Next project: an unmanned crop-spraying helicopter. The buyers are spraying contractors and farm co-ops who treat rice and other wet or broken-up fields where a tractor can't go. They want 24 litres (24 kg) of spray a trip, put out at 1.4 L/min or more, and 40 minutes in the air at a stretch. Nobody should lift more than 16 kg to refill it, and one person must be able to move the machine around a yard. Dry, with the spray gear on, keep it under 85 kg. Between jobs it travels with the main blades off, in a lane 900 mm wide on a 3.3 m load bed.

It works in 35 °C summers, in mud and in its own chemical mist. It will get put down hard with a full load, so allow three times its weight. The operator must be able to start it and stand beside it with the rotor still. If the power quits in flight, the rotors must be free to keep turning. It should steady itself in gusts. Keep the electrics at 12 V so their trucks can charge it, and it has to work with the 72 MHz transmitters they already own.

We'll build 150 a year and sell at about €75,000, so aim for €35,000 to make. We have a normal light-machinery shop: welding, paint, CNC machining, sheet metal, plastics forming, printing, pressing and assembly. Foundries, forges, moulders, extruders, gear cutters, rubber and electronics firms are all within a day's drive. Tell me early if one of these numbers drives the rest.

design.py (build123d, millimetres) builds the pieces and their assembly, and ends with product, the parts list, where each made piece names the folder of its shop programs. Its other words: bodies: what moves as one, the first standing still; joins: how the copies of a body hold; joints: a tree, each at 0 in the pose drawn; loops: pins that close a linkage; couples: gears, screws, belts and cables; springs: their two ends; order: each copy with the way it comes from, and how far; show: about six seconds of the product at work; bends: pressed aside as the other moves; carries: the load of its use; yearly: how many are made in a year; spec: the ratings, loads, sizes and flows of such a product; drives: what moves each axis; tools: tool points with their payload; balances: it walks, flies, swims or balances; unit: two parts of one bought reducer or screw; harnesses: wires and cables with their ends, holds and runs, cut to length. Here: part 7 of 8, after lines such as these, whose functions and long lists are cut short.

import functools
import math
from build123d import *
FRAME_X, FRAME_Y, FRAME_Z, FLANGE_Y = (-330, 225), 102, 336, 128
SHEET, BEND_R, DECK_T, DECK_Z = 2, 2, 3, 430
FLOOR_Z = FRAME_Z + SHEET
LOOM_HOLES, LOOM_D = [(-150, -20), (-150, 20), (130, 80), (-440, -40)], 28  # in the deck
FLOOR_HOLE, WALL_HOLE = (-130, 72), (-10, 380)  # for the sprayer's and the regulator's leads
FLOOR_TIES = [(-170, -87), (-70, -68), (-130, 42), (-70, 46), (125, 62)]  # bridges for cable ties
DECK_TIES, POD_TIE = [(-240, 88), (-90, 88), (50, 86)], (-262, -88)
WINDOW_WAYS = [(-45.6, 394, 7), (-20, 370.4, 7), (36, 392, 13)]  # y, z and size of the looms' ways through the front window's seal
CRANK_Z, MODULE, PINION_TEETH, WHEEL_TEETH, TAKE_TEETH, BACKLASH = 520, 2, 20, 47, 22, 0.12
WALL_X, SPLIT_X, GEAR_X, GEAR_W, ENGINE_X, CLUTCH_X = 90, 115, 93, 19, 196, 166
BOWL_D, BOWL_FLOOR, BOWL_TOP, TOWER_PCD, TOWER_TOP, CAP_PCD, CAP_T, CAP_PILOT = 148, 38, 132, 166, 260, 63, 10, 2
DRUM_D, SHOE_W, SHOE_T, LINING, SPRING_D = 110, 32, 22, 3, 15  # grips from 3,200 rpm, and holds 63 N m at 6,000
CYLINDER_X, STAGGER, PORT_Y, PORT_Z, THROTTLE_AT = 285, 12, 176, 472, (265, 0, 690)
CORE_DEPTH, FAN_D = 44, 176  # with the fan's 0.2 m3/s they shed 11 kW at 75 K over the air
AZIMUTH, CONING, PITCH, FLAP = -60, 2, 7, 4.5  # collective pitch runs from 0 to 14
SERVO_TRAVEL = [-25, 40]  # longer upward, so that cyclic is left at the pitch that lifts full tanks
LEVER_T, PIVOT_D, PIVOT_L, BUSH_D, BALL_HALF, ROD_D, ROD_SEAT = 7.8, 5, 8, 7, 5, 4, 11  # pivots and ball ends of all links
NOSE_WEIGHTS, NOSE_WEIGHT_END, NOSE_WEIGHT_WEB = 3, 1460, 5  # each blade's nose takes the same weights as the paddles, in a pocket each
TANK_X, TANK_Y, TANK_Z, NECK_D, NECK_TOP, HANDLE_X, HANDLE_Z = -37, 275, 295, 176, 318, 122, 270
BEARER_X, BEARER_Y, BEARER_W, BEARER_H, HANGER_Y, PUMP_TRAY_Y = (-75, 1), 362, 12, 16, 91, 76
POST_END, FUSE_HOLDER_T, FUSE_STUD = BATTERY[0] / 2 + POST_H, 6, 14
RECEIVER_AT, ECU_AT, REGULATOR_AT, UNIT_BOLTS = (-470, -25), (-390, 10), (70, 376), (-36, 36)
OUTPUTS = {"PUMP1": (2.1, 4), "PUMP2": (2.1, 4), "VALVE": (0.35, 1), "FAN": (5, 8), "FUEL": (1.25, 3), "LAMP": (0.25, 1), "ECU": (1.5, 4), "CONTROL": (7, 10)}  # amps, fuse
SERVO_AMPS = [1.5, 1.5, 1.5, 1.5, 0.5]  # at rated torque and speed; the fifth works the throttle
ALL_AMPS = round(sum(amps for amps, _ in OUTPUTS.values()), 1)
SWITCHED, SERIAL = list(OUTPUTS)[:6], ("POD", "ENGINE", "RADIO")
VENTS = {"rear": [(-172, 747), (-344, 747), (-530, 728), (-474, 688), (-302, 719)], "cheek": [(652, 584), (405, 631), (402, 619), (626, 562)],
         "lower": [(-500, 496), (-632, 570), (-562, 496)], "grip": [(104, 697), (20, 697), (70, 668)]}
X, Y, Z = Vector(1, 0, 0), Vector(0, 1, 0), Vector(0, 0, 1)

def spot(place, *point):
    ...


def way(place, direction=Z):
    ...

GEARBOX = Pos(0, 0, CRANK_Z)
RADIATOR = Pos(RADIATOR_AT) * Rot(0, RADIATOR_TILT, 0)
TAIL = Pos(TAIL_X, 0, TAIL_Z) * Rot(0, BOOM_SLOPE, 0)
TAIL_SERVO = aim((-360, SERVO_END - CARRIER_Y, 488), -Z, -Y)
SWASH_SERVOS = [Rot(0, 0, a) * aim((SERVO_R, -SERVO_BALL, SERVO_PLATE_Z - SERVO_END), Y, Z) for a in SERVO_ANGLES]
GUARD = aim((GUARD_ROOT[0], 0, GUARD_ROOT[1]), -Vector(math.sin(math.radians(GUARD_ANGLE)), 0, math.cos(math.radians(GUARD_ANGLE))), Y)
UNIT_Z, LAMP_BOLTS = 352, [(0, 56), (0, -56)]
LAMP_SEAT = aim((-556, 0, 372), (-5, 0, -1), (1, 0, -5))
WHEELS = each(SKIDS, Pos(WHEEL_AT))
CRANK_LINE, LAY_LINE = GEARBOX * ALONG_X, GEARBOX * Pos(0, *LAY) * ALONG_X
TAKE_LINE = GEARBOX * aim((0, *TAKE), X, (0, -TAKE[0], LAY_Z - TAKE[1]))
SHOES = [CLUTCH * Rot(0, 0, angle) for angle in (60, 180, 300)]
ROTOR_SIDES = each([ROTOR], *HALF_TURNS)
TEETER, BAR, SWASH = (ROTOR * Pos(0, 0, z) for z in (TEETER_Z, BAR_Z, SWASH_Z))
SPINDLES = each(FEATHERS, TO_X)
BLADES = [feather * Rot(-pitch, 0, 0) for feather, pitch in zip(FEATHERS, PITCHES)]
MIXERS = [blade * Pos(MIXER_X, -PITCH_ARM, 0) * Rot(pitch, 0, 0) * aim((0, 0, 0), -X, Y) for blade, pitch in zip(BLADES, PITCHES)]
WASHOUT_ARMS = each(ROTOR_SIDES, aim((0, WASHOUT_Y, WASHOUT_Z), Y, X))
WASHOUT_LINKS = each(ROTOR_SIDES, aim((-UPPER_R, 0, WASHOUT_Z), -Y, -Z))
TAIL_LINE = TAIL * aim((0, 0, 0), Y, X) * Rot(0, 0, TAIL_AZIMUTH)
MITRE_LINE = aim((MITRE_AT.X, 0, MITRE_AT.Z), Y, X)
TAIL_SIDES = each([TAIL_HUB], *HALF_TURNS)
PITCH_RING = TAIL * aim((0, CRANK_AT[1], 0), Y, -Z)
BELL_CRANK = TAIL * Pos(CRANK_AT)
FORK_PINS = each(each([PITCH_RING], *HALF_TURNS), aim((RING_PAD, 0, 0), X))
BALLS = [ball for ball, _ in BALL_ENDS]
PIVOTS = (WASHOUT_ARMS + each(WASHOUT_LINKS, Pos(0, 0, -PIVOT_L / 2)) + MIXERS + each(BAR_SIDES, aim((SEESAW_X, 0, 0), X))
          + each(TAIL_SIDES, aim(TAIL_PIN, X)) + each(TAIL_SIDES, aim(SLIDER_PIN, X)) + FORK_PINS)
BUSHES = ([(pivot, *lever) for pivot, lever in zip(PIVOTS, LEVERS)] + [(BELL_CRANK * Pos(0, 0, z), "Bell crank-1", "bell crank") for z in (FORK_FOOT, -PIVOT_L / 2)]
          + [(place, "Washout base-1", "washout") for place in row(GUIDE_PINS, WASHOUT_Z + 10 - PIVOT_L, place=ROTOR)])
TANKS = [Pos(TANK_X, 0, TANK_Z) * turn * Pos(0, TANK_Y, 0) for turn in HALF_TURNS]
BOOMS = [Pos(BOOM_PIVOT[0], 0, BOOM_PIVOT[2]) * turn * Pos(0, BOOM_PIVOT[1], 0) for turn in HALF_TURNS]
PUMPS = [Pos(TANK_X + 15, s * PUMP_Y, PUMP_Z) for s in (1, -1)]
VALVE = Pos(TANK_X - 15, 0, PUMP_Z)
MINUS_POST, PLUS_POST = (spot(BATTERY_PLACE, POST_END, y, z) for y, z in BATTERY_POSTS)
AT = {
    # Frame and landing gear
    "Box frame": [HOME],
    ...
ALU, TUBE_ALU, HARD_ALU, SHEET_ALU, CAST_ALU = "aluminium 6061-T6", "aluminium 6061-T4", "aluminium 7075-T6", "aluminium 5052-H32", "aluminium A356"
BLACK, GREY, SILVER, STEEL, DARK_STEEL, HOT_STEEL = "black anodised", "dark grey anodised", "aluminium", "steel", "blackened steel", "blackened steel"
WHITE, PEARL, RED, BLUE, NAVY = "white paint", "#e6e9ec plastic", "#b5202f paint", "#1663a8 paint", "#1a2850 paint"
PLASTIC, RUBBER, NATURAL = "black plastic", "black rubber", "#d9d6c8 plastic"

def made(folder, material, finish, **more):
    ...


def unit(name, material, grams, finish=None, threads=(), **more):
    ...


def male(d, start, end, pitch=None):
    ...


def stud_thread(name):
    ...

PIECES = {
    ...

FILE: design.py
    "Rear top pillar": made("rear_top_pillar", HARD_ALU, BLACK, threads=stud_thread("Rear top pillar")),
    "Panel pillar": made("panel_pillar", HARD_ALU, BLACK, threads=stud_thread("Panel pillar")),
    "Tray clinch nut": {"bought": "CLINCH M5"},
    "Lid nut": {"bought": "ISO7040 M5"},
    "Side grommet": unit("EPDM cover grommet 5 x 10 x 15, white", "rubber", 2, "white rubber", flexible=True),
    "Side cover screw": {"bought": "ISO7380 M5x20", "finish": "stainless steel"},
    "Cover rivet": unit("nylon fir-tree clip 3 x 7", "PA6", 0.1, PLASTIC, flexible=True),
    "Top grommet": unit("EPDM cover grommet 5 x 10 x 15", "rubber", 2, RUBBER, flexible=True),
    "Cover knob": unit("domed thumb screw M5 x 20", "steel", 7, PLASTIC, [male(5, 0, -20)]),
    "Cover latch": unit("EPDM draw latch 36 x 24", "rubber", 8, RUBBER),
    "Latch keeper": unit("headed keeper for a rubber draw latch, with bonding foot", "ABS", 0.5, PLASTIC),
    "Front former": made("front_former", "PA12", PLASTIC),
    "Middle former": made("middle_former", "PA12", PLASTIC),
    "Rear former": made("rear_former", "PA12", PLASTIC),
    "Tail cover washer": unit("EPDM washer 4.4 x 14 x 2", "rubber", 0.4, RUBBER),
    "Tail cover screw": {"bought": "TAPPING 4.2x16"},
    "Tail cover spacer": unit("round spacer M5 x 10, bore 5.3, outside 10", "PA6", 0.6, PLASTIC),
    "Tail grommet": unit("EPDM cover grommet 5 x 10 x 15 for 2 mm sheet", "rubber", 2, RUBBER, flexible=True),
    "Tail mount screw": {"bought": "ISO7380 M5x30", "finish": "stainless steel"},
    "Fin": made("fin", "PA12", RED),
    "Front rod guide": made("front_rod_guide", "PA12", PLASTIC),
    "Rear rod guide": made("rear_rod_guide", "PA12", PLASTIC),
    "Pod bracket": made("pod_bracket", "PA12", PLASTIC),
    "Satellite pod": unit("GNSS receiver with aerial and compass, 5 V", "ASA", 220, "dark grey plastic"),
    "Pod screw": {"bought": "TAPPING 4.2x13"},
    "Radiator hood": made("radiator_hood", "ASA", PLASTIC),
    "Left tail body": made("left_tail_body", "ASA", PEARL),
    "Right tail body": made("right_tail_body", "ASA", PEARL),
    "Left tail cover": made("left_tail_cover", "ASA", NAVY),
    "Right tail cover": made("right_tail_cover", "ASA", NAVY),
    "Top cover": made("top_cover", "ASA", RED),
    "Left cover": made("left_cover", "ASA", PEARL),
    "Right cover": made("right_cover", "ASA", PEARL),
}


def every(*names):
    """Copies by name: all of a piece, or one as "Piece-2"."""
    return [copy for name in names for copy in ([f"{name}-{k + 1}" for k in range(len(AT[name]))] if name in AT else [name])]


def some(name, *numbers):
    return [f"{name}-{k}" for k in numbers]


def place_of(copy):
    name, _, number = copy.rpartition("-")
    return AT[name][int(number) - 1]


def balls(*numbers):
    return some("Rod end ball", *numbers) + some("Ball screw", *numbers)


# Each rod: its copy, the body of its first ball, the body of its second.
LINKS = ([(f"Servo rod-{k}", f"servo {k}", "swash lower") for k in (1, 2, 3)] + [(f"Pitch rod-{k}", "swash upper", f"mixer {k}") for k in (1, 2)]
         + [(f"Seesaw rod-{k}", "seesaw", f"mixer {k}") for k in (1, 2)] + [(f"Paddle rod-{k}", f"washout arm {k}", "bar") for k in (1, 2)]
         + [("Tail push rod-1", "servo 4", "bell crank"), ("Radius rod-1", "frame", "swash lower")])

BODIES = {
    "frame": ["Box frame-1"],
    "crank": every("Crankshaft", "Clutch hub", "Clutch key", "Clutch washer", "Clutch bolt", "Shoe bolt", "Clutch spring"),
    **{f"shoe {k}": [f"Clutch shoe-{k}", f"Clutch lining-{k}"] for k in (1, 2, 3)},
    "input": every("Input shaft", "Input pinion", "Gear key-2", "Input rear bearing inner ring", "Input front bearing inner ring", "Freewheel inner ring",
                   "Freewheel outer ring", "Freewheel key", "Freewheel circlip", "Clutch drum"),
    "layshaft": every("Layshaft", "Lay gear", "Bevel pinion", "Pinion shim", "Pinion washer", "Pinion bolt", "Gear key-1", "Lay rear bearing inner ring",
                      "Lay front bearing inner ring"),
    "tail drive": every("Tail output shaft", "Tail pinion", "Tail pinion key", "Output bearing inner ring", "Tail drive shaft", "Shaft coupling", "Coupling spider",
                        "Coupling pin", "Mitre input"),
    "belt pulley": every("Mitre output", "Pulley-1", "Pulley key-1", "Pulley set screw-1"),
    "mast": every("Mast", "Mast key", "Crown wheel", "Crown shim", "Crown circlip", "Mast foot bearing inner ring", "Mast head bearing inner ring", "Centre hub", "Teeter bolt", "Teeter nut",
                  "Teeter damper", "Guide pin-1", "Guide pin-2", "Mast boot-2"),
    "yoke": every("Yoke", "Teeter bush", "Spindle", "Spindle bolt", "Spindle nut", "Spindle spacer", "Grip root bearing inner ring", "Grip end bearing inner ring",
                  "Spindle thrust race"),
    "swash ball": ["Swash ball-1"],
    "swash upper": every("Swash upper ring", "Swash ball seat", "Swash bearing inner ring", "Swash snap ring") + balls(23, 24),
    "swash lower": every("Swash lower ring", "Swash bearing outer ring", "Keeper washer", "Keeper screw"),
    "washout": every("Washout base", "Washout bush", "Mast boot-1") + some("Pivot bolt", 1, 2),
    "seesaw": every("Seesaw", "Bar bearing outer ring") + some("Pivot bolt", 7, 8),
    "bar": every("Stabilizer bar", "Bar bearing inner ring", "Bar arm", "Bar spacer", "Bar pin", "Bar weight", "Paddle") + some("Paddle weight", 1, 2),
    "tail rotor": every("Tail shaft", "Tail shaft circlip", "Pulley-2", "Pulley key-2", "Pulley set screw-2", "Pulley spacer", "Tail bearing inner ring", "Tail hub", "Hub pin",
                        "Tail grip bearing inner ring", "Tail hub thrust race", "Tail grip washer", "Tail grip screw"),
    "tail slider": every("Pitch slider", "Slider bush", "Slider bearing inner ring", "Slider circlip") + some("Pivot bolt", 11, 12),
    "pitch ring": every("Pitch ring", "Slider bearing outer ring", "Fork roller") + some("Pivot bolt", 13, 14),
    "bell crank": ["Bell crank-1"],
    "throttle": ["Throttle valve-1"],
    **{f"servo {k}": [f"Servo output-{k}", f"Servo arm-{k}", *some("Servo arm screw", 2 * k - 1, 2 * k)] for k in (1, 2, 3, 4)},
}
BLADE_WEIGHTS = {k: some("Paddle weight", *(3 + (k - 1) * NOSE_WEIGHTS + n for n in range(NOSE_WEIGHTS))) for k in (1, 2)}
for k in (1, 2):
    for body, names in {"blade": ("Main blade", "Lower blade shell", "Blade spar", "Blade core", "Root bush", "Blade grip", "Blade bolt", "Blade washer", "Blade nut", "Pitch arm",
                                  "Grip root bearing outer ring", "Grip end bearing outer ring", "Grip thrust race"),
                        "tail blade": ("Tail blade", "Tail root bush", "Tail grip", "Tail thrust seat", "Tail grip thrust race", "Tail blade bolt", "Tail blade nut"),
                        "mixer": ("Mixing lever",), "washout arm": ("Washout arm",), "washout link": ("Washout link", "Rod end stud"),
                        "tail link": ("Tail link",), "wheel": ("Wheel",), "spray boom": ("Boom knuckle", "Spray boom", "Nozzle")}.items():
        BODIES[f"{body} {k}"] = [f"{name}-{k}" for name in names]
    BODIES[f"blade {k}"] += some("Pitch arm screw", 2 * k - 1, 2 * k) + some("Root plate", 2 * k - 1, 2 * k) + some("Pivot bolt", 4 + k) + BLADE_WEIGHTS[k]
    BODIES[f"tail blade {k}"] += some("Tail grip bearing outer ring", 2 * k - 1, 2 * k) + some("Tail blade washer", 2 * k - 1, 2 * k) + some("Pivot bolt", 8 + k)
    BODIES[f"washout arm {k}"] += some("Pivot bolt", 2 + k)
    BODIES[f"washout link {k}"] += some("Rod end", 22 + k)
for k, (rod, first, second) in enumerate(LINKS, 1):
    BODIES[f"rod {k}"] = [rod, *some("Rod end", 2 * k - 1, 2 * k)]
    BODIES[first] += balls(2 * k - 1)
    BODIES[second] += balls(2 * k)
BODIES["rod 10"] += every("Push rod stud")
for k, (_, _, body) in enumerate(BUSHES, 1):
    BODIES[body].append(f"Pivot bush-{k}")


def joint(name, kind, on, moves, place, axis=Z, travel=None, **more):
    span = [-travel, travel] if isinstance(travel, (int, float)) else travel
    return {"name": name, "type": kind, "on": on, "moves": moves, "at": place.position, "axis": way(place, axis), **({"range": span} if span else {}), **more}


def loop(a, b, place, **more):
    return {"between": [a, b], "at": place.position, "axis": way(place), **more}

JOINTS = [
    joint("main rotor", "hinge", "frame", "mast", GEARBOX * Pos(0, 0, TOWER_TOP - 8), -Z),
    joint("layshaft", "hinge", "frame", "layshaft", LAY_LINE * Pos(0, 0, GEAR_X)),
    joint("input shaft", "hinge", "frame", "input", CRANK_LINE * Pos(0, 0, GEAR_X)),
    joint("crankshaft", "hinge", "frame", "crank", CRANK_LINE * Pos(0, 0, CYLINDER_X)),
    *[joint(f"clutch shoe {k}", "slide", "crank", f"shoe {k}", shoe * Pos(30, 0, SHOE_T / 2), X, [-1, 0], holds_by="load") for k, shoe in enumerate(SHOES, 1)],
    joint("tail drive", "hinge", "frame", "tail drive", TAKE_LINE * Pos(0, 0, GEAR_X)),
    joint("belt pulley", "hinge", "frame", "belt pulley", MITRE_LINE, -Z),
    joint("tail rotor", "hinge", "frame", "tail rotor", TAIL_LINE, -Z),
    *[joint(f"swash servo {k}", "hinge", "frame", f"servo {k}", servo, -Z, SERVO_TRAVEL) for k, servo in enumerate(SWASH_SERVOS, 1)],
    joint("tail servo", "hinge", "frame", "servo 4", TAIL_SERVO, Z, 19),
    joint("throttle", "hinge", "frame", "throttle", place_of("Throttle valve-1"), Y, 40),
    joint("collective", "slide", "mast", "swash ball", SWASH, Z, 13),
    joint("cyclic", "ball", "swash ball", "swash upper", SWASH, Z, {"tilt": [-10, 10], "lean": [-10, 10], "turn": [-5, 5]}),
    joint("swash bearing", "hinge", "swash upper", "swash lower", SWASH),
    joint("washout", "slide", "mast", "washout", place_of("Washout base-1"), Z, 7),
    joint("teeter", "hinge", "mast", "yoke", TEETER, Y, [-2 * FLAP, 0], holds_by=["Teeter damper-2", "Yoke-1"]),
    joint("seesaw", "hinge", "mast", "seesaw", BAR, X, 12, holds_by="load"),  # it swings free, and levels as the rotor spins
    joint("paddle pitch", "hinge", "seesaw", "bar", BAR, Y, 15),
    joint("tail slider", "slide", "tail rotor", "tail slider", PITCH_RING, Z, 6),
    joint("pitch ring", "hinge", "tail slider", "pitch ring", PITCH_RING),
    joint("bell crank", "hinge", "frame", "bell crank", BELL_CRANK, Z, 10),
]
LOOPS = [loop("bell crank", "pitch ring", FORK_PINS[0] * Pos(0, 0, PIVOT_L / 2), type="slot", along=way(BELL_CRANK, X))]
for k in (1, 2):
    JOINTS += [joint(f"blade pitch {k}", "hinge", "yoke", f"blade {k}", SPINDLES[k - 1] * Pos(0, 0, 120), -Z, 14),
               joint(f"mixer {k}", "hinge", f"blade {k}", f"mixer {k}", MIXERS[k - 1], Z, 40),
               joint(f"washout arm {k}", "hinge", "washout", f"washout arm {k}", WASHOUT_ARMS[k - 1], Z, 20),
               joint(f"washout link {k}", "hinge", f"washout arm {k}", f"washout link {k}", WASHOUT_LINKS[k - 1], Z, 25),
               joint(f"tail pitch {k}", "hinge", "tail rotor", f"tail blade {k}", TAIL_SIDES[k - 1] * Pos(22, 0, 0), -X, 18),
               joint(f"tail link {k}", "hinge", f"tail blade {k}", f"tail link {k}", PIVOTS[7 + k], Z, 25),
               joint(f"wheel {k}", "hinge", "frame", f"wheel {k}", WHEELS[k - 1]),
               joint(f"boom fold {k}", "hinge", "frame", f"spray boom {k}", BOOMS[k - 1], Z * (3 - 2 * k), [0, 90], holds_by=[f"Friction washer-{k}", f"Boom knuckle-{k}"])]
    LOOPS += [loop(f"washout link {k}", "swash upper", BALLS[21 + k], type="ball"), loop(f"tail link {k}", "tail slider", PIVOTS[9 + k])]
for k, (rod, first, second) in enumerate(LINKS, 1):
    JOINTS.append(joint(f"rod {k}", "ball", first, f"rod {k}", place_of(f"Rod end-{2 * k - 1}"), X, {"tilt": [-45, 45], "lean": [-45, 45], "turn": [-10, 10]}))
    LOOPS.append(loop(f"rod {k}", second, BALLS[2 * k - 1], type="ball"))

# Each bearing: its shaft, its housing. The rings go in with retaining compound; on the stabilizer bar, which is drawn rod, it alone holds them
SEATS = {"Mast foot bearing": [("Mast-1", "Gearcase-1")], "Mast head bearing": [("Mast-1", "Mast tower-1")],
         "Lay rear bearing": [("Layshaft-1", "Gearcase-1")], "Lay front bearing": [("Layshaft-1", "Clutch housing-1")],
         "Input rear bearing": [("Input shaft-1", "Gearcase-1")], "Input front bearing": [("Input shaft-1", "Clutch housing-1")],
         "Output bearing": [("Tail output shaft-1", "Gearcase-1"), ("Tail output shaft-1", "Clutch housing-1")],
         "Freewheel": [("Input shaft-1", "Clutch drum-1")], "Swash bearing": [("Swash upper ring-1", "Swash lower ring-1")],
         "Grip root bearing": [(f"Spindle-{k}", f"Blade grip-{k}") for k in (1, 2)], "Grip end bearing": [(f"Spindle-{k}", f"Blade grip-{k}") for k in (1, 2)],
         "Bar bearing": [("Stabilizer bar-1", "Seesaw-1")] * 2, "Tail bearing": [("Tail shaft-1", "Tail case-1")] * 2,
         "Tail grip bearing": [("Tail hub-1", f"Tail grip-{k}") for k in (1, 1, 2, 2)], "Slider bearing": [("Pitch slider-1", "Pitch ring-1")]}


def joined(how, host, *names):
    return [[copy, every(host)[0], how] for copy in every(*names)]


JOINS = [[f"{name} {race} ring-{k}", seat, "press"] for name, seats in SEATS.items() for k, pair in enumerate(seats, 1) for race, seat in zip(("inner", "outer"), pair)]
JOINS += [
    *joined("press", "Box frame", "Flange clinch nut", "Regulator clinch nut", "Hatch clinch nut", "Board standoff"),
    *joined("press", "Frame end-1", *some("Wall clinch nut", 1, 2, 5, 6)), *joined("press", "Frame end-2", *some("Wall clinch nut", 3, 4, 7, 8)),
    *joined("press", "Deck", "Deck clinch nut"), *joined("press", "Fuel tray", "Tray clinch nut"),
    *joined("press", "Gearcase", "Housing dowel", "Output seal"), *joined("press", "Clutch housing", "Input seal"), *joined("press", "Bearing cap", "Mast seal"),
    *joined("press", "Mast", "Crown wheel"), *joined("press", "Layshaft", "Lay gear", "Bevel pinion"), *joined("press", "Input shaft", "Input pinion"),
    *([f"Coupling pin-{k}", f"Shaft coupling-{k}", "press"] for k in (1, 2, 3, 4)),
    *joined("press", "Tail output shaft", "Tail pinion"), *joined("press", "Swash upper ring", "Swash ball seat"), *joined("press", "Yoke", "Teeter bush"),
    *joined("press", "Tail hub", "Hub pin"), *joined("press", "Pump grommet", "Fuel pump"), *joined("weld", "Fuel tank", "Filler ring"), *joined("press", "Tail guard", "Guard sleeve"),
    *joined("press", "Switch valve", "Nozzle-3"), *([f"Rail plug-{k + 1}", f"Side rail-{k % 2 + 1}", "press"] for k in range(4)),
    *joined("clamp", "Boom tube", "Boom clamp"), *([f"Pivot bush-{k}", lever, "press"] for k, (_, lever, _) in enumerate(BUSHES, 1)),
    *joined("press", "Centre hub", "Guide pin-1", "Guide pin-2"), *joined("press", "Washout base", "Washout bush"), *joined("press", "Pitch slider", "Slider bush"),
    *joined("press", "Crank bracket", "Guide pin-3"), *([f"Tank pin-{k}", f"Stay bracket-{k}", "snap"] for k in (1, 2, 3, 4)),
    *joined("press", "Engine", "Lower coolant hose", "Upper coolant hose"), *joined("press", "Radiator", "Lower coolant hose", "Upper coolant hose"),
    *joined("clamp", "Lower coolant hose", *some("Hose clip", 1, 2)), *joined("clamp", "Upper coolant hose", *some("Hose clip", 3, 4)),
    *joined("weld", "Muffler end", "Muffler shell", "Header pipe-1"), *joined("weld", "Muffler outlet end", "Muffler shell", "Header pipe-2", "Tail pipe"),  # TIG
    *joined("weld", "Muffler shell", "Muffler baffle", "Muffler stay"), *joined("weld", "Heat shield", "Muffler stay"),
    *joined("glue", "Centre hub", "Teeter damper", "Mast boot-2"), *joined("glue", "Washout base", "Mast boot-1"), *joined("glue", "Tail keel", "Tail guard"),
    *joined("glue", "Stabilizer bar", "Paddle"), *joined("press", "Stabilizer bar", "Bar pin-3", "Bar pin-4"),
    *joined("glue", "Window grommet-1", "Window seal"), *([f"Loom seal-{k}", f"Deck grommet-{k}", "glue"] for k in (1, 2)),
    *joined("glue", "Rear case", "Rear case lid"), *joined("glue", "Hatch-1", "Battery pad"), *joined("glue", "Aerial bracket", "Whip aerial"),
    *joined("glue", "Top cover", "Air scoop"), *joined("glue", "Radiator hood", "Nose scoop"), *joined("glue", "Left tail cover", "Fin"),
    *([f"Clutch lining-{k}", f"Clutch shoe-{k}", "glue"] for k in (1, 2, 3)),
    *joined("glue", "Boom tube", "Front former", "Middle former", "Rear former"), *joined("glue", "Left tail body", "Right tail body"),
    *([f"Cover rivet-{k}", host, "snap"] for k, host in enumerate(7 * ["Left cover-1"] + 7 * ["Right cover-1"] + 2 * ["Rear case-1"], 1)),
    *joined("glue", "Left cover", "Cover latch"), *joined("glue", "Right cover", "Latch keeper"), *([f"Cover latch-{k}", f"Latch keeper-{k}", "snap"] for k in (1, 2, 3)),
]
for side in ("Left", "Right"):
    JOINS += joined("glue", f"{side} cover", *(f"{side} {vent} grille" for vent in VENTS))
    JOINS += joined("glue", f"{side} tail body", "Front former", "Middle former", "Rear former", "Front rod guide", "Rear rod guide", "Pod bracket")
for k in (1, 2):
    for shell, plate in (("Main blade", 2 * k - 1), ("Lower blade shell", 2 * k)):
        JOINS += joined("glue", f"{shell}-{k}", f"Root plate-{plate}", f"Root bush-{k}", f"Blade spar-{k}", f"Blade core-{k}", *BLADE_WEIGHTS[k])
    JOINS += joined("glue", f"Blade spar-{k}", f"Root bush-{k}", f"Blade core-{k}")
    JOINS += joined("weld", f"Spray tank-{k}", *some("Stay boss", 2 * k - 1, 2 * k)) + joined("press", f"Tank seat-{k}", *some("Joint stud", 2 * k - 1, 2 * k))
    JOINS += [[f"{a}-{k}", f"{b}-{k}", how] for a, b, how in (
        ("Header flange", "Header pipe", "weld"), ("Neck ring", "Spray tank", "weld"), ("Lower blade shell", "Main blade", "glue"), ("Paddle weight", "Paddle", "glue"),
        ("Tail root bush", "Tail blade", "glue"), ("Bar pin", "Bar arm", "press"), ("Tank valve", "Tank outlet", "press"),
        ("Aerial tip", "Whip aerial", "glue"), ("Spray boom", "Boom knuckle", "glue"), ("Nozzle", "Spray boom", "press"))]


def put(names, direction=Z, travel=60):
    """One step for each copy; it comes from this direction of the product."""
    return [{"put": [copy], "from": Vector(direction), "travel": travel} for copy in every(*names.split(", "))]


def fit(names, travel=40, axis=Z):
    """One step for each copy; it comes in along an axis of its own."""
    return [step for copy in every(*names.split(", ")) for step in put(copy, way(place_of(copy), axis), travel)]


def together(copies, direction, travel=60):
    return [{"put": every(*copies), "from": Vector(direction), "travel": travel}]


def bearing(name, k=1, travel=60, axis=Z):
    rings = [f"{name} {race} ring-{k}" for race in ("inner", "outer")]
    return together(rings, way(place_of(rings[0]), axis), travel)


def led(copy, *moves):
    return [{"put": [copy], "path": [Vector(move) for move in moves]}]


def sprung(name):
    """Clips and slit seals are spread, and let go in their place."""
    return [{"put": [clip], "in_place": "opened"} for clip in every(name)]


def group(name, first, *steps):
    return [{"group": name, "steps": [{"put": every(*first.split(", "))}, *(step for some_steps in steps for step in some_steps)]}]


def bushes(lever, axis=Z):
    return fit(", ".join(f"Pivot bush-{k}" for k, (_, host, _) in enumerate(BUSHES, 1) if host == lever), 55, axis)


def bushed(name):
    """A lever gets its bushes on the bench, and then comes in along its pivot."""
    return [step for lever in every(name) for step in group(f"bushed {lever}", lever, bushes(lever)) + put(f"@bushed {lever}", way(place_of(lever)), 25)]


def rod_end(k):
    return together([f"Rod end-{k}", f"Rod end ball-{k}"], way(place_of(f"Rod end-{k}"), -X), 20)


def link(k, *moves):
    """A rod is made up to length on the bench, held in its place and screwed on."""
    return (group(f"rod {k}", LINKS[k - 1][0], rod_end(2 * k - 1), rod_end(2 * k)) + led(f"@rod {k}", *moves)
            + fit(f"Ball screw-{2 * k - 1}, Ball screw-{2 * k}", 18))


def listed(name, *numbers):
    return ", ".join(some(name, *numbers))


FORWARD, RAISED = way(TAIL, X), way(TAIL, Z)
ORDER = [{"put": ["Box frame-1"]}]
# Frame, landing gear and what lies inside the frame
ORDER += fit("Flange clinch nut, Regulator clinch nut, Hatch clinch nut, Frame grommet", 15) + fit("Board standoff", 15, -Z)
for k, nuts in ((1, (1, 2, 5, 6)), (2, (3, 4, 7, 8))):
    ORDER += group(f"end {k}", f"Frame end-{k}", fit(listed("Wall clinch nut", *nuts), 15), fit(f"Window grommet-{k}", 15, -Y)) + put(f"@end {k}", Z, 100)
ORDER += fit("Leg post", 60, Y) + fit("Post bolt") + put("Stay bracket") + put("Side rail", X, 540) + fit("Rail set screw, Stay set screw") + fit("Rail plug", 14) + put("Leg", -Z) + fit("Leg bolt")
for k, s in ((1, -1), (2, 1)):
    ORDER += fit(f"Skid-{k}", 60, Z * s) + fit(f"Wheel plate-{2 * k - 1}") + group(f"wheel {k}", f"Wheel-{k}", fit(f"Axle sleeve-{k}")) + put(f"@wheel {k}", X, 100)
    ORDER += fit(f"Wheel plate-{2 * k}", 40, -Z)
ORDER += fit("Skid saddle, Saddle screw, Skid screw, Wheel plate bolt, Wheel plate nut, Axle bolt, Axle nut")
ORDER += fit("Boom bracket", 60, -Z) + fit("Bracket screw, Bracket nut, Stop screw, Stop nut", 20)
for k in (1, 2):
    ORDER += group(f"nipple {k}", f"Port nipple-{k}", fit(f"Nipple O-ring-{2 * k - 1}", 10), fit(f"Nipple O-ring-{2 * k}", 10, -Z))
ORDER += group("valve", "Switch valve", put("Nozzle-3", -Z), put("@nipple 1, Spray pump-1", Y), put("@nipple 2, Spray pump-2", -Y))
ORDER += group("sprayer", "Pump tray", put("@valve", Z, 120), fit("Pump screw"))
ORDER += put("Hanger spacer, Tank bearer, @sprayer", -Z) + fit("Hanger bolt", 80) + fit("Hanger nut")
ORDER += fit("Board mount, " + listed("Board nut", 1, 2, 3, 4), 20) + fit("Flight control board, Power board, " + listed("Board nut", 5, 6, 7, 8), 100)
ORDER += fit("Board screw, Battery holder, Battery screw-1, Battery screw-2", 100)
ORDER += put("Battery", -Y, 220) + fit("Fuse holder, Battery screw-3, Regulator, Regulator screw")
ORDER += group("rear case", "Rear case", fit("Warning lamp, Lamp screw, Lamp nut", 20), fit("Receiver, Engine controller, Unit screw, Rear case lid", 100))
ORDER += group("deck", "Deck", fit("Deck clinch nut, Deck grommet, Boom carrier, Carrier screw, Tray pillar, Tray pillar nut"))
ORDER += put("@rear case", -X) + put("@deck") + fit("Deck screw, Rear case screw") + fit("Loom seal", 15)
# Gearbox, clutch and engine; the castings' faces are closed on liquid gasket
ORDER += group("layshaft", "Layshaft", fit("Gear key-1", 20, X), fit("Lay gear"), bearing("Lay front bearing"), bearing("Lay rear bearing", axis=-Z), fit("Pinion shim", 40, -Z))
ORDER += group("input", "Input shaft", fit("Gear key-2", 20, X), fit("Input pinion", 40, -Z), bearing("Input rear bearing", axis=-Z), bearing("Input front bearing"))
ORDER += group("output", "Tail output shaft", fit("Tail pinion key", 20, X), fit("Tail pinion", 80, -Z), bearing("Output bearing", 1, axis=-Z), bearing("Output bearing", 2))
ORDER += group("mast", "Mast", put("Crown shim", -Z, 100), fit("Mast key", 20, X), put("Crown wheel", -Z, 100), sprung("Crown circlip"), bearing("Mast foot bearing", axis=-Z))
ORDER += group("drum", "Clutch drum", bearing("Freewheel", axis=-Z)) + group("cap", "Bearing cap", put("Mast seal", -Z))
ORDER += group("bell", "Clutch housing", put("Input seal, @input", -X), sprung("Freewheel circlip-1"), led("Freewheel key-1", 12 * Z, 70 * X),
               put("@drum", X), sprung("Freewheel circlip-2"))
ORDER += group("gearcase", "Gearcase", fit("Plug ring, Filler plug, Drain plug", 20))
ORDER += put("@gearcase", Z, 150) + fit("Foot bolt") + put("Output seal, Housing dowel, @layshaft", X, 90)
ORDER += led("Bevel pinion-1", -60 * X, 120 * Z) + led("Pinion washer-1", -30 * X, 120 * Z) + led("Pinion bolt-1", -30 * X, 120 * Z)
ORDER += put("@output, @bell", X, 90) + fit("Housing screw", 90) + put("Mast shim", Z, 120)
ORDER += put("@mast", Z, 120) + put("Mast tower", Z, 340) + fit("Tower screw") + bearing("Mast head bearing", travel=220) + put("@cap", Z, 210)
ORDER += group("clutch", "Clutch hub", *(group(f"shoe {k}", f"Clutch shoe-{k}", fit(f"Clutch lining-{k}", 20, X)) + put(f"@shoe {k}", way(shoe, X)) for k, shoe in enumerate(SHOES, 1)),
               fit("Clutch spring, Shoe bolt", 50))
ORDER += group("engine", "Engine, Crankshaft", fit("Clutch key", 20, X), put("@clutch", -X), fit("Clutch washer, Clutch bolt"),
               together(["Throttle body", "Throttle valve"], -X), put("Air cleaner case", -X), fit("Throttle screw", 170))
ORDER += put("@engine", X) + fit("Engine bolt", 26) + put("Engine plate-1", Y, 20) + put("Engine plate-2", -Y, 20) + fit("Engine plate bolt, Engine plate nut", 20)
ORDER += put("Radiator", way(RADIATOR), 120) + fit("Radiator screw") + [{"put": [hose], "in_place": "threaded"} for hose in every("Lower coolant hose", "Upper coolant hose")]
ORDER += sprung("Hose clip") + sprung("Window seal") + fit("Exhaust ring", 10, -Z)
ORDER += group("exhaust", "Muffler shell", put("Muffler baffle-1, Muffler end, Header pipe-1", Y, 90), put("Muffler baffle-2, Muffler outlet end, Tail pipe, Header pipe-2", -Y, 140),
               put("Header flange, Muffler stay, Heat shield"))
ORDER += put("@exhaust", -Z, 150) + fit("Header bolt", 20) + fit("Guard pillar, Guard pillar nut", 15)
ORDER += put("Muffler guard-1", Y) + put("Muffler guard-2", -Y) + fit("Guard screw")
ORDER += put("Air filter, Lid gasket, Lid spacer", Z, 120) + group("lid", "Air cleaner lid", fit("Front top pillar, Lid nut")) + put("@lid") + fit("Lid screw")
# Tail drive and tail
ORDER += group("mitre", "Mitre gearbox, Mitre input, Mitre output", fit("Pulley key-1", 20, X), put("Pulley-1", -Y), fit("Pulley set screw-1"),
               fit("Carrier bulkhead, Mitre face screw"))
ORDER += group("drive shaft", "Tail drive shaft", together(["Shaft coupling-1", "Shaft coupling-2", "Coupling spider-1"], X),
               together(["Shaft coupling-3", "Shaft coupling-4", "Coupling spider-2"], -X), fit(listed("Coupling pin", 2, 3)))
ORDER += led("@drive shaft", -20 * X, -6 * Y, -140 * X, 200 * Z) + led("@mitre", -24 * X, 200 * Z) + fit("Mitre screw, " + listed("Clamp screw", *range(17, 21))) + fit("Coupling pin-1", 30, -Z) + fit("Coupling pin-4", 30)
ORDER += group("servo 4", "Servo-4, Servo output-4", fit("Servo arm-4, Servo arm screw-7, Servo arm screw-8"), together(["Rod end-19", "Rod end ball-19"], -Z), fit("Ball screw-19"))
ORDER += put("@servo 4", Z, 120) + fit(listed("Servo screw", 13, 14, 15, 16))
ORDER += put("Boom clamp", RAISED, 120) + fit(listed("Clamp screw", *range(1, 9))) + put("Boom tube", -FORWARD, 140)
ORDER += fit("Pinch screw, Clamp tie, " + listed("Clamp screw", *range(9, 17)), 30)
ORDER += put("Front former", -FORWARD, 1200) + put("Middle former", -FORWARD, 760) + put("Rear former", -FORWARD, 320)
ORDER += group("tail case", "Tail case", put("Tail keel", -RAISED), fit("Keel screw", 80))
ORDER += put("@tail case", -FORWARD, 100)
ORDER += group("tail pulley", "Pulley-2", fit("Pulley set screw-2")) + put("@tail pulley", RAISED)
ORDER += [{"put": ["Tail belt-1"], "in_place": "threaded"}] + fit("Tail case bolt, Tail case nut", 80)
ORDER += group("tail shaft", "Tail shaft", together(["Tail bearing inner ring-1", "Tail bearing outer ring-1"], -Y, 170), put("Pulley spacer-3, Pulley spacer-2", -Y, 170),
               fit("Pulley key-2", 20, X))
ORDER += put("@tail shaft", Y, 170) + put("Pulley spacer-1", -Y, 120) + bearing("Tail bearing", 2, 120) + sprung("Tail shaft circlip")
ORDER += group("guard", "Tail guard", fit("Guard sleeve", 195, -Z)) + put("@guard", way(TAIL * GUARD))
ORDER += put("Left tail body", Y, 100) + put("Right tail body", -Y, 100) + put("Pod bracket, Satellite pod, Pod screw")
ORDER += group("left tail cover", "Left tail cover", fit("Tail grommet-1")) + group("right tail cover", "Right tail cover", fit("Tail grommet-2"))
ORDER += fit("Tail cover spacer") + put("@left tail cover", Y, 100) + put("@right tail cover", -Y, 150) + put("Fin") + fit("Tail cover washer, Tail cover screw, Tail mount screw")
ORDER += put("Crank bracket", -RAISED) + fit("Crank bracket screw")
AFT = way(place_of("Tail push rod-1"))
ORDER += group("push rod", "Tail push rod", put("Front rod guide", -AFT, 580), put("Rear rod guide", AFT, 420), fit("Push rod stud", 20), rod_end(20))
ORDER += led("@push rod", 11 * AFT, -8 * Z, -24 * Y, 220 * AFT, -100 * Y)
ORDER += put("Aerial bracket", Y) + fit("Aerial bolt") + fit("Aerial nut", 10) + fit("Whip aerial, Aerial tip")
ORDER += group("slider", "Pitch ring", bearing("Slider bearing"), put("Pitch slider, Slider bush", -Y), sprung("Slider circlip"))
ORDER += group("bell crank", "Bell crank", bushes("Bell crank-1", -Z)) + put("@bell crank", -Y, 100) + fit("Guide pin-3", 60, -Z) + put("@slider", -Y, 80)
ORDER += fit("Fork roller, Pivot bolt-13, Pivot bolt-14", 20) + fit("Ball screw-20", 18)
ORDER += put("Tail hub", -Y) + fit("Hub pin")
for k, side in enumerate(TAIL_SIDES, 1):
    ORDER += group(f"tail grip {k}", f"Tail grip-{k}", bearing("Tail grip bearing", 2 * k - 1, axis=-Z), bearing("Tail grip bearing", 2 * k)) + put(f"@tail grip {k}", way(side, X))
    ORDER += put(f"Tail thrust seat-{k}", way(side, X)) + together([f"Tail grip thrust race-{k}", f"Tail hub thrust race-{k}"], way(side, X))
    ORDER += fit(f"Tail grip washer-{k}, Tail grip screw-{k}", 50)
    ORDER += group(f"tail blade {k}", f"Tail blade-{k}", fit(f"Tail root bush-{k}", 40, -Z)) + put(f"@tail blade {k}", way(side, X), 40)
ORDER += bushed("Tail link") + fit(listed("Pivot bolt", 9, 10, 11, 12)) + fit("Tail blade washer", 10) + fit("Tail blade bolt, Tail blade nut", 36)
# Servos and swashplate
for k in (1, 2, 3):
    ORDER += group(f"servo {k}", f"Servo-{k}, Servo output-{k}", fit(f"Servo arm-{k}, " + listed("Servo arm screw", 2 * k - 1, 2 * k)))
ORDER += group("servos", "Servo plate", fit("Radius post, Radius post screw")) + put("@servos", Z, 200) + fit("Cap screw")
for k, servo in enumerate(SWASH_SERVOS, 1):
    ORDER += put(f"@servo {k}", way(servo, Y), 12) + fit(listed("Servo screw", *range(4 * k - 3, 4 * k + 1)))
ORDER += group("washout", "Washout base", fit("Washout bush"), bushes("Washout base-1"), put("Mast boot-1", -Z), *(
    group(f"washout {k}", f"Washout arm-{k}", bushes(f"Washout arm-{k}"), bushed(f"Washout link-{k}"), fit(f"Pivot bolt-{2 + k}"), fit(f"Rod end stud-{k}", 20, -Z), rod_end(22 + k),
          together([f"Rod end-{13 + 2 * k}", f"Rod end ball-{13 + 2 * k}"], -way(arm)), fit(f"Ball screw-{13 + 2 * k}"))
    + put(f"@washout {k}", Z, 80) + fit(f"Pivot bolt-{k}") for k, arm in enumerate(WASHOUT_ARMS, 1)))
ORDER += group("swashplate", "Swash upper ring", together(["Swash ball", "Swash ball seat"], Z), put("@washout"), fit("Ball screw-23, Ball screw-24", 18),
               bearing("Swash bearing", axis=-Z), sprung("Swash snap ring"), put("Swash lower ring", -Z), fit("Keeper washer, Keeper screw", 12))
ORDER += put("@swashplate", Z, 160) + link(11, 40 * X)
for k, servo in enumerate(SWASH_SERVOS, 1):
    ORDER += link(k, 15 * way(servo))
# Fuel tank, covers and spray tanks
ORDER += group("tray", "Fuel tray", fit("Tray clinch nut", 15)) + put("@tray", Z, 150) + fit("Tray screw")
ORDER += group("fuel", "Fuel tank", fit("Filler ring, Pump grommet"), fit("Fuel pump", 200)) + put("@fuel", Z, 60) + put("Tank strap", Z, 180)
ORDER += fit("Rear side pillar, Middle side pillar, Front side pillar, Middle top pillar, Rear top pillar, Panel pillar")
ORDER += group("panel", "Switch panel", put("Main switch", -Z), put("Switch nut")) + put("@panel") + fit("Panel screw")
ORDER += group("hood", "Radiator hood", put("Nose scoop", Z, 100)) + put("@hood", way(RADIATOR), 80) + fit("Hood screw", 70)
for side, s, grommets, more in (("Right", -1, (2, 4, 6), fit("Latch keeper")), ("Left", 1, (1, 3, 5), fit("Cover latch"))):
    ORDER += group(f"{side} cover", f"{side} cover", put(", ".join(f"{side} {vent} grille" for vent in VENTS), -s * Y), fit(listed("Side grommet", *grommets)))
    ORDER += put(f"@{side} cover", s * Y, 300) + more
ORDER += fit("Cover rivet", 12)
ORDER += group("hatch", "Hatch-1", put("Battery pad", Y)) + led("@hatch", -28 * Y, -20 * Z, -100 * Y) + led("Hatch-2", -28 * Y, -20 * Z, -100 * Y)
for k in (1, 2):
    ORDER += group(f"seat {k}", f"Tank seat-{k}", put(listed("Joint stud", 2 * k - 1, 2 * k)), put(f"Tank joint-{k}, " + listed("Joint nut", 2 * k - 1, 2 * k), -Z))
ORDER += fit("Hatch screw, Side cover screw") + put("@seat 1, @seat 2") + fit("Seat screw") + put("Tank stand-1", Y) + put("Tank stand-2", -Y) + fit("Stand screw")
for k, tank in enumerate(TANKS, 1):
    ORDER += group(f"handle {k}", f"Tank handle-{k}", put(listed("Handle nut", 2 * k - 1, 2 * k), -Z, 30))
    ORDER += group(f"tank {k}", f"Spray tank-{k}", fit(f"Neck ring-{k}"), put(f"Outlet washer-{k}, Outlet gasket-{k}, Tank outlet-{k}, Tank valve-{k}", Z, 360), put(f"@handle {k}"),
                   put(f"Outlet nut-{k}, Outlet O-ring-{k}", -Z), fit(f"{listed('Stay boss', 2 * k - 1, 2 * k)}, Tank stay-{k}, {listed('Stay screw', 2 * k - 1, 2 * k)}"),
                   *(led(f"Handle {name}-{2 * k - n}", -50 * Z, way(tank, X) * HANDLE_X * (1 - 2 * n), 130 * Z) for n in (0, 1) for name in ("washer", "inner nut")),
                   led(f"Tank cap-{k}", 32 * Z, way(tank, Y) * 220))
    ORDER += led(f"@tank {k}", 28 * Z, way(tank, Y) * 220) + fit(listed("Tank pin", 2 * k - 1, 2 * k))
    ORDER += group(f"boom {k}", f"Boom knuckle-{k}", fit(f"Spray boom-{k}", 40, Y), put(f"Nozzle-{k}", -Z)) + put(f"Friction washer-{k}") + put(f"@boom {k}", way(tank, Y))
ORDER += fit("Boom bolt", 45) + fit("Boom nut", 15)
ORDER += group("top cover", "Top cover", fit("Air scoop, Top grommet")) + put("@top cover", Z, 280) + fit("Cover knob, Fuel cap", 25)
# Rotor head and blades
ORDER += group("hub", "Centre hub", bushes("Centre hub-1"), put("Mast boot-2", -Z), fit("Teeter damper, Guide pin-1, Guide pin-2")) + put("@hub", Z, 80)
for k, spindle in enumerate(SPINDLES, 1):
    ORDER += group(f"spindle {k}", f"Spindle-{k}", bearing("Grip end bearing", k, 110, -Z), fit(f"Spindle spacer-{2 * k}", 100, -Z),
                   together([f"Grip thrust race-{k}", f"Spindle thrust race-{k}"], -way(spindle), 100))
    ORDER += group(f"grip {k}", f"Blade grip-{k}", put(f"@spindle {k}", way(spindle), 210), bearing("Grip root bearing", k, axis=-Z), fit(f"Spindle spacer-{2 * k - 1}", 50, -Z))
ORDER += group("yoke", "Yoke", fit("Teeter bush"), put("@grip 1", way(SPINDLES[0])), put("@grip 2", way(SPINDLES[1])), fit("Spindle bolt, Spindle nut", 80),
               fit("Pitch arm", 60, -Y), fit("Pitch arm screw"), bushed("Mixing lever"), fit("Pivot bolt-5, Pivot bolt-6"))
ORDER += put("@yoke", Z, 160) + fit("Teeter bolt, Teeter nut", 80)
ORDER += group("seesaw", "Seesaw", bearing("Bar bearing", 1), bearing("Bar bearing", 2)) + put("@seesaw") + fit("Pivot bolt-7, Pivot bolt-8", 15)
ORDER += fit("Paddle rod", 120) + rod_end(16) + rod_end(18)
ORDER += put("Bar arm, Bar spacer") + fit("Stabilizer bar", 560) + fit("Bar pin-1, Bar pin-2") + fit("Ball screw-16, Ball screw-18", 18) + fit("Bar weight", 60)
for k, side in enumerate(ROTOR_SIDES, 1):
    ORDER += group(f"paddle {k}", f"Paddle-{k}", fit(f"Paddle weight-{k}", 220, -X)) + put(f"@paddle {k}", way(side, Y), 40) + fit(f"Bar pin-{2 + k}")
    ORDER += link(3 + k, -8 * way(side, X) - 12 * way(side, Y), -80 * way(side, Y)) + link(5 + k, -40 * way(side, Y))
for k, blade in enumerate(BLADES, 1):
    ORDER += group(f"blade {k}", f"Lower blade shell-{k}", fit(", ".join(BLADE_WEIGHTS[k])), fit(f"Blade spar-{k}, Blade core-{k}, Main blade-{k}, Root bush-{k}"),
                   fit(listed("Root plate", 2 * k - 1, 2 * k)))
    ORDER += put(f"@blade {k}", way(blade, X), 80)
ORDER += fit("Blade bolt, Blade washer, Blade nut", 70)


# Wiring and hoses
# The battery's 12 V goes through the 25 A fuse on its post and the main switch to the power board's fused outlets; the regulator gives 25 A at 14 V.
# All loads together draw 19.6 A, which leaves 5 A to charge. The starter takes 80 A for seconds, through the 60 A fuse on the post.
# The main switch stops the engine and every drive.
# The flight control board feeds each servo through a 3 A fuse, and makes 5 V, 1 A for the radio receiver and the satellite pod, and 3.3 V for its chips.

def power(name):
    return {"board": "Power board-1", "ref": f"J{['BATTERY', 'SWITCH', 'REGULATOR', *OUTPUTS, 'GATES'].index(name) + 1}", "keyed": "numbered sleeve"}


def control(name):
    return {"board": "Flight control board-1", "ref": f"J{['SUPPLY', 1, 2, 3, 4, 5, *SERIAL, 'GATES'].index(name) + 1}", "keyed": "numbered sleeve"}


def end(copy, by, at, out, **more):
    return {"on": copy, "by": by, "at": Vector(at), "out": Vector(out), **more}


def tie(copy, at, along=X):
    return {"tie": copy, "at": Vector(at), "along": Vector(along)}


def taped(copy, at, along=X):
    return {"by": "tape", "on": copy, "at": Vector(at), "along": Vector(along)}


def fork(at, along=X):
    return {"at": Vector(at), "along": Vector(along)}


def floor_tie(k):
    return tie("Box frame-1", (*FLOOR_TIES[k], FLOOR_Z + 4.5))


def braided(*via):
    return {"via": list(via), "cover": "braid"}


def load_wires(name, size="AWG20"):
    """Both leads from an outlet of the power board to its load."""
    return [[f"{name}+", f"{name}.1", f"{name.lower()}.1", f"{size} red", OUTPUTS[name][0]],
            [f"{name}-" if name in SWITCHED else "GND", f"{name}.2", f"{name.lower()}.2", f"{size} black", OUTPUTS[name][0]]]


def servo_wires(*numbers):
    return [[net, f"out{k}.{pin}", f"servo{k}.{pin}", f"AWG22 {colour}", amps] for k in numbers
            for pin, (net, colour, amps) in enumerate(((f"SERVO{k}", "white", 0.01), (f"SERVO{k}+", "red", SERVO_AMPS[k - 1]), ("GND", "black", SERVO_AMPS[k - 1])), 1)]


def serial_cores(name):
    return [[net, str(pin), str(pin), colour, amps]
            for pin, (net, colour, amps) in enumerate((("+5V", "red", 0.1), (f"{name}_TX", "yellow", 0.01), (f"{name}_RX", "green", 0.01), ("GND", "black", 0.1)), 1)]


def hose(name, after, kind, start, finish, via, holds=None):
    return {"name": name, "after": after, "ends": {"a": start, "b": finish}, "holds": holds or {}, "runs": [["a", *via, "b"]],
            "cables": [{"kind": kind, "d": 8, "from": "a", "to": "b"}]}


ENGINE_LINES = [("IGNITION+", "red", 1.4), ("INJECTOR1", "blue", 0.3), ("INJECTOR2", "green", 0.3), ("COIL", "orange", 0.8), ("STARTER", "brown", 0.1),
                ("CRANK", "white", 0.01), ("COOLANT", "yellow", 0.01), ("SENSOR-", "black", 0.01)]
STARTER_AMPS = 46  # heats the cable as 80 A do for 5 seconds in 15
MAIN_STUD, STARTER_STUD = (PLUS_POST + (s * FUSE_STUD, -FUSE_HOLDER_T, 0) for s in (-1, 1))

HARNESSES = [
    {"name": "Control supply", "after": "Board screw-4", "ends": {"CONTROL": power("CONTROL"), "control": control("SUPPLY")},
     "runs": [["CONTROL", 110, [-226, -16, 392], "control"]], "wires": load_wires("CONTROL", "AWG16")},
    {"name": "Gate lead", "after": "Board screw-4", "ends": {"a": control("GATES"), "b": power("GATES")}, "runs": [["a", 150, [-224, 40, 388], [-276, 54, 388], "b"]],
     "wires": [[net, f"a.{pin}", f"b.{pin}", "AWG26 grey", 0.01] for pin, net in enumerate([*(f"{name}_ON" for name in SWITCHED), "GND"], 1)]},
    {"name": "Battery lead", "after": "Battery screw-3",
     "ends": {"board": power("BATTERY"), "plus": end("Fuse holder-1", "ring M5", MAIN_STUD, (-3, 0, 1), row=-Y), "minus": end("Battery-1", "ring M5", MINUS_POST, (-3, 0, -1), row=-Y)},
     "holds": {"t1": floor_tie(0), "t2": floor_tie(1), "y": fork((-25, -76, 366), (3, 0, 2))},
     "runs": [braided("board", 180, [-262, -70, 405], "t1", 106, "t2", 55, "y"), ["y", 135, [38, -83, 407], "plus"], ["y", 60, "minus"]],
     "wires": [["FUSED", "plus.1", "board.2", "2.5 mm2 silicone red", ALL_AMPS], ["GND", "minus.1", "board.1", "2.5 mm2 silicone black", ALL_AMPS]]},
    {"name": "Starter cable", "after": "Radiator screw-4",
     "ends": {"plus": end("Fuse holder-1", "ring M5", STARTER_STUD, X, row=-Y), "starter": end("Engine-1", "ring M5", (396, 0, CRANK_Z + 86), -Y, row=X)},
     "holds": {"w": taped("Window grommet-1", (197, *WINDOW_WAYS[0][:2])), "t1": tie("Engine plate-2", (300, -98.5, 403)), "t2": taped("Engine-1", (378, -69, CRANK_Z), Z)},
     "runs": [["plus", 85, "w", 126, "t1", 175, [368, -88, 420], "t2", 125, "starter"]],
     "wires": [["START", "plus.1", "starter.1", "6 mm2 silicone red", STARTER_AMPS]]},
    {"name": "Earth cable", "after": "Engine bolt-4",
     "ends": {"minus": end("Battery-1", "ring M5", MINUS_POST - Y, (2, 0, -1), row=-Y), "engine": end("Engine-1", "ring M5", (232, 0, 425), -Z, row=-X)},
     "holds": {"w": taped("Window grommet-1", (197, *WINDOW_WAYS[1][:2]))},
     "runs": [["minus", 188, [115, -85, 372], [150, -62, 371], "w", 66, "engine"]], "wires": [["GND", "minus.1", "engine.1", "6 mm2 silicone black", STARTER_AMPS]]},
    {"name": "Charging loom", "after": "Regulator screw-2",
     "ends": {"board": power("REGULATOR"), "FAN": power("FAN"), "regulator": end("Regulator-1", "lead", (REGULATOR_AT[0] - 29, FRAME_Y + 12, 392), -X, row=Z),
              "generator": end("Engine-1", "Deutsch 4", (378, 66, CRANK_Z), Y, row=Z, after="Radiator screw-4", amps=25),  # DTP series
              "fan": end("Radiator-1", "Superseal 2", spot(RADIATOR, 0, 12, -28 - CORE_DEPTH), way(RADIATOR, -Z), row=Y, after="Radiator screw-4")},
     "holds": {"y": fork((-205, 36, 400)), "t1": floor_tie(2), "t2": floor_tie(3), "w": fork((WALL_HOLE[0], 76, 374), Y), "t3": floor_tie(4),
               "t4": tie("Engine plate-1", (300, 97.5, 403)), "t5": taped("Engine plate-1", (390, 98, 436), (1, 0, 1))},
     "runs": [["board", 145, [-262, -10, 408], "y"], ["FAN", 65, "y"], braided("y", 105, "t1", 62, "t2", 85, "w", 90, [WALL_HOLE[0], FRAME_Y, WALL_HOLE[1]], "regulator"),
              braided("w", 150, "t3", 220, [197, *WINDOW_WAYS[2][:2]], "t4", 102, "t5"), braided("t5", 140, [412, 96, 474], [396, 124, 504], "generator"), braided("t5", 200, [474, 36, 478], "fan")],
     "wires": [["GND", "board.1", "regulator.1", "2.5 mm2 silicone black", 25], ["FUSED", "board.2", "regulator.2", "2.5 mm2 silicone red", 25], *load_wires("FAN", "AWG18 silicone"),
               *([f"PHASE{k}", f"generator.{k}", f"regulator.{k + 2}", "AWG14 silicone white", 20] for k in (1, 2, 3))]},
    {"name": "Sprayer loom", "after": "Board screw-4",
     "ends": {**{name: power(name) for name in ("PUMP1", "PUMP2", "VALVE")}, "valve": end("Switch valve-1", "lead", spot(VALVE, 70, 0, 56), X, row=Y),
              **{f"pump{k}": end(f"Spray pump-{k}", "lead", spot(pump, 60, 0, 52), X, row=Y) for k, pump in enumerate(PUMPS, 1)}},
     "holds": {"y1": fork((-195, 62, 380)), "t1": taped("Tank bearer-1", (BEARER_X[0], 44, 295.5)), "t2": taped("Tank bearer-2", (BEARER_X[1], 10, 295.5)),
               "y2": fork((70, 0, 268), -Z)},
     "runs": [["PUMP1", 60, "y1"], ["PUMP2", 70, "y1"], ["VALVE", 75, "y1"], braided("y1", 165, [*FLOOR_HOLE, FRAME_Z], "t1", 90, "t2", 80, "y2"),
              ["y2", 80, "pump1"], ["y2", 80, "pump2"], ["y2", 70, "valve"]],
     "wires": load_wires("PUMP1") + load_wires("PUMP2") + load_wires("VALVE")},
    {"name": "Rear case loom", "after": "@rear case",
     "ends": {"LAMP": power("LAMP"), "ECU": power("ECU"), "ENGINE": control("ENGINE"), "RADIO": control("RADIO"),
              "ecu": end("Engine controller-1", "Micro-Fit 2x3", (ECU_AT[0] - 12, ECU_AT[1] - 12, UNIT_Z + 30), Z, row=Y),
              "radio": end("Receiver-1", "JST XH 4", (RECEIVER_AT[0] + 12, RECEIVER_AT[1] + 16, UNIT_Z + 22), Z, row=Y),
              "lamp": end("Warning lamp-1", "lead", LAMP_SEAT.position, way(LAMP_SEAT, -Z), row=Y)},
     "holds": {"y1": fork((-275, -30, 416), -X), "t1": taped("Window grommet-2", (-325, -26, 403.5), -X), "y2": fork((-365, -18, 408), -X)},
     "runs": [["LAMP", 70, "y1"], ["ECU", 70, "y1"], ["ENGINE", 95, "y1"], ["RADIO", 100, "y1"], braided("y1", 53, "t1", 43, "y2"), ["y2", 55, "ecu"],
              ["y2", 115, "radio"], ["y2", 210, [-480, 14, 400], "lamp"]],
     "wires": [*load_wires("LAMP"), *load_wires("ECU"), *([net, f"RADIO.{a}", f"radio.{b}", f"AWG24 {colour}", amps] for net, a, b, colour, amps in serial_cores("RADIO")),
               *([net, f"ENGINE.{a}", f"ecu.{int(b) + 2}", f"AWG24 {colour}", amps] for net, a, b, colour, amps in serial_cores("ENGINE")[1:])]},

    {"name": "Engine loom", "after": "@deck",
     "ends": {"ecu": end("Engine controller-1", "Micro-Fit 2x4", (ECU_AT[0], ECU_AT[1] + 14, UNIT_Z + 30), Z, row=Y),
              "engine": end("Engine-1", "Deutsch 8", (288, 30, 688), Y, row=X, after="Front side pillar-1")},
     "holds": {**{f"t{k}": tie("Deck-1", (x, y, DECK_Z - DECK_T - 4)) for k, (x, y) in enumerate(DECK_TIES, 1)}, "t4": taped("Front side pillar-1", (217.5, 86, 596), Z)},
     "runs": [braided("ecu", 185, [-328, 34, 400], "t1", 152, "t2", 142, "t3", 305, [100, 80, 402], [*LOOM_HOLES[2], DECK_Z], [170, 90, 520], "t4", 155, [262, 90, 684], "engine")],
     "wires": [[net, f"ecu.{pin}", f"engine.{pin}", f"AWG20 {colour}", amps] for pin, (net, colour, amps) in enumerate(ENGINE_LINES, 1)]},
    {"name": "Servo loom", "after": "@deck",
     "ends": {**{f"out{k}": control(k) for k in (1, 2, 3, 5)}, "servo5": end("Throttle body-1", "JST XA 3", (242, -52, THROTTLE_AT[2] - 22), -Z, row=X, after="Engine bolt-4"),
              **{f"servo{k}": end(f"Servo-{k}", "JST XA 3", spot(servo, -16, 0, -46), -Z, row=way(servo, Y)) for k, servo in enumerate(SWASH_SERVOS, 1)}},
     "holds": {"y1": fork((-140, 8, 398), (-1, 1, 2)), "t1": tie("Tray pillar-2", (-94.5, -64, 525), Z), "y2": fork((-78, -57, 657), Z),
               "t2": taped("Mast tower-1", (0, -29.5, 700)), "t3": taped("Mast tower-1", (-29.5, 0, 696), Y), "t4": taped("Gearcase-1", (0, -BOWL_D / 2 - 6.5, 600)),
               "t5": taped("Gearcase-1", (102, -67, 570)), "t6": taped("Front side pillar-2", (228, -72, 605.5))},
     "runs": [["out1", 50, "y1"], ["out2", 55, "y1"], ["out3", 65, "y1"], ["out5", 90, "y1"], braided("y1", 190, [*LOOM_HOLES[1], DECK_Z], "t1", 140, [-86, -62, 572], "y2"),
              braided("y2", 95, "servo3"), braided("y2", 100, "t2", 125, [64, -10, 688], "servo1"), braided("y2", 95, "t3", 100, [-42, 44, 684], "servo2"),
              braided("t1", 140, "t4", 110, "t5", 135, "t6", 80, "servo5")],
     "wires": servo_wires(1, 2, 3, 5)},
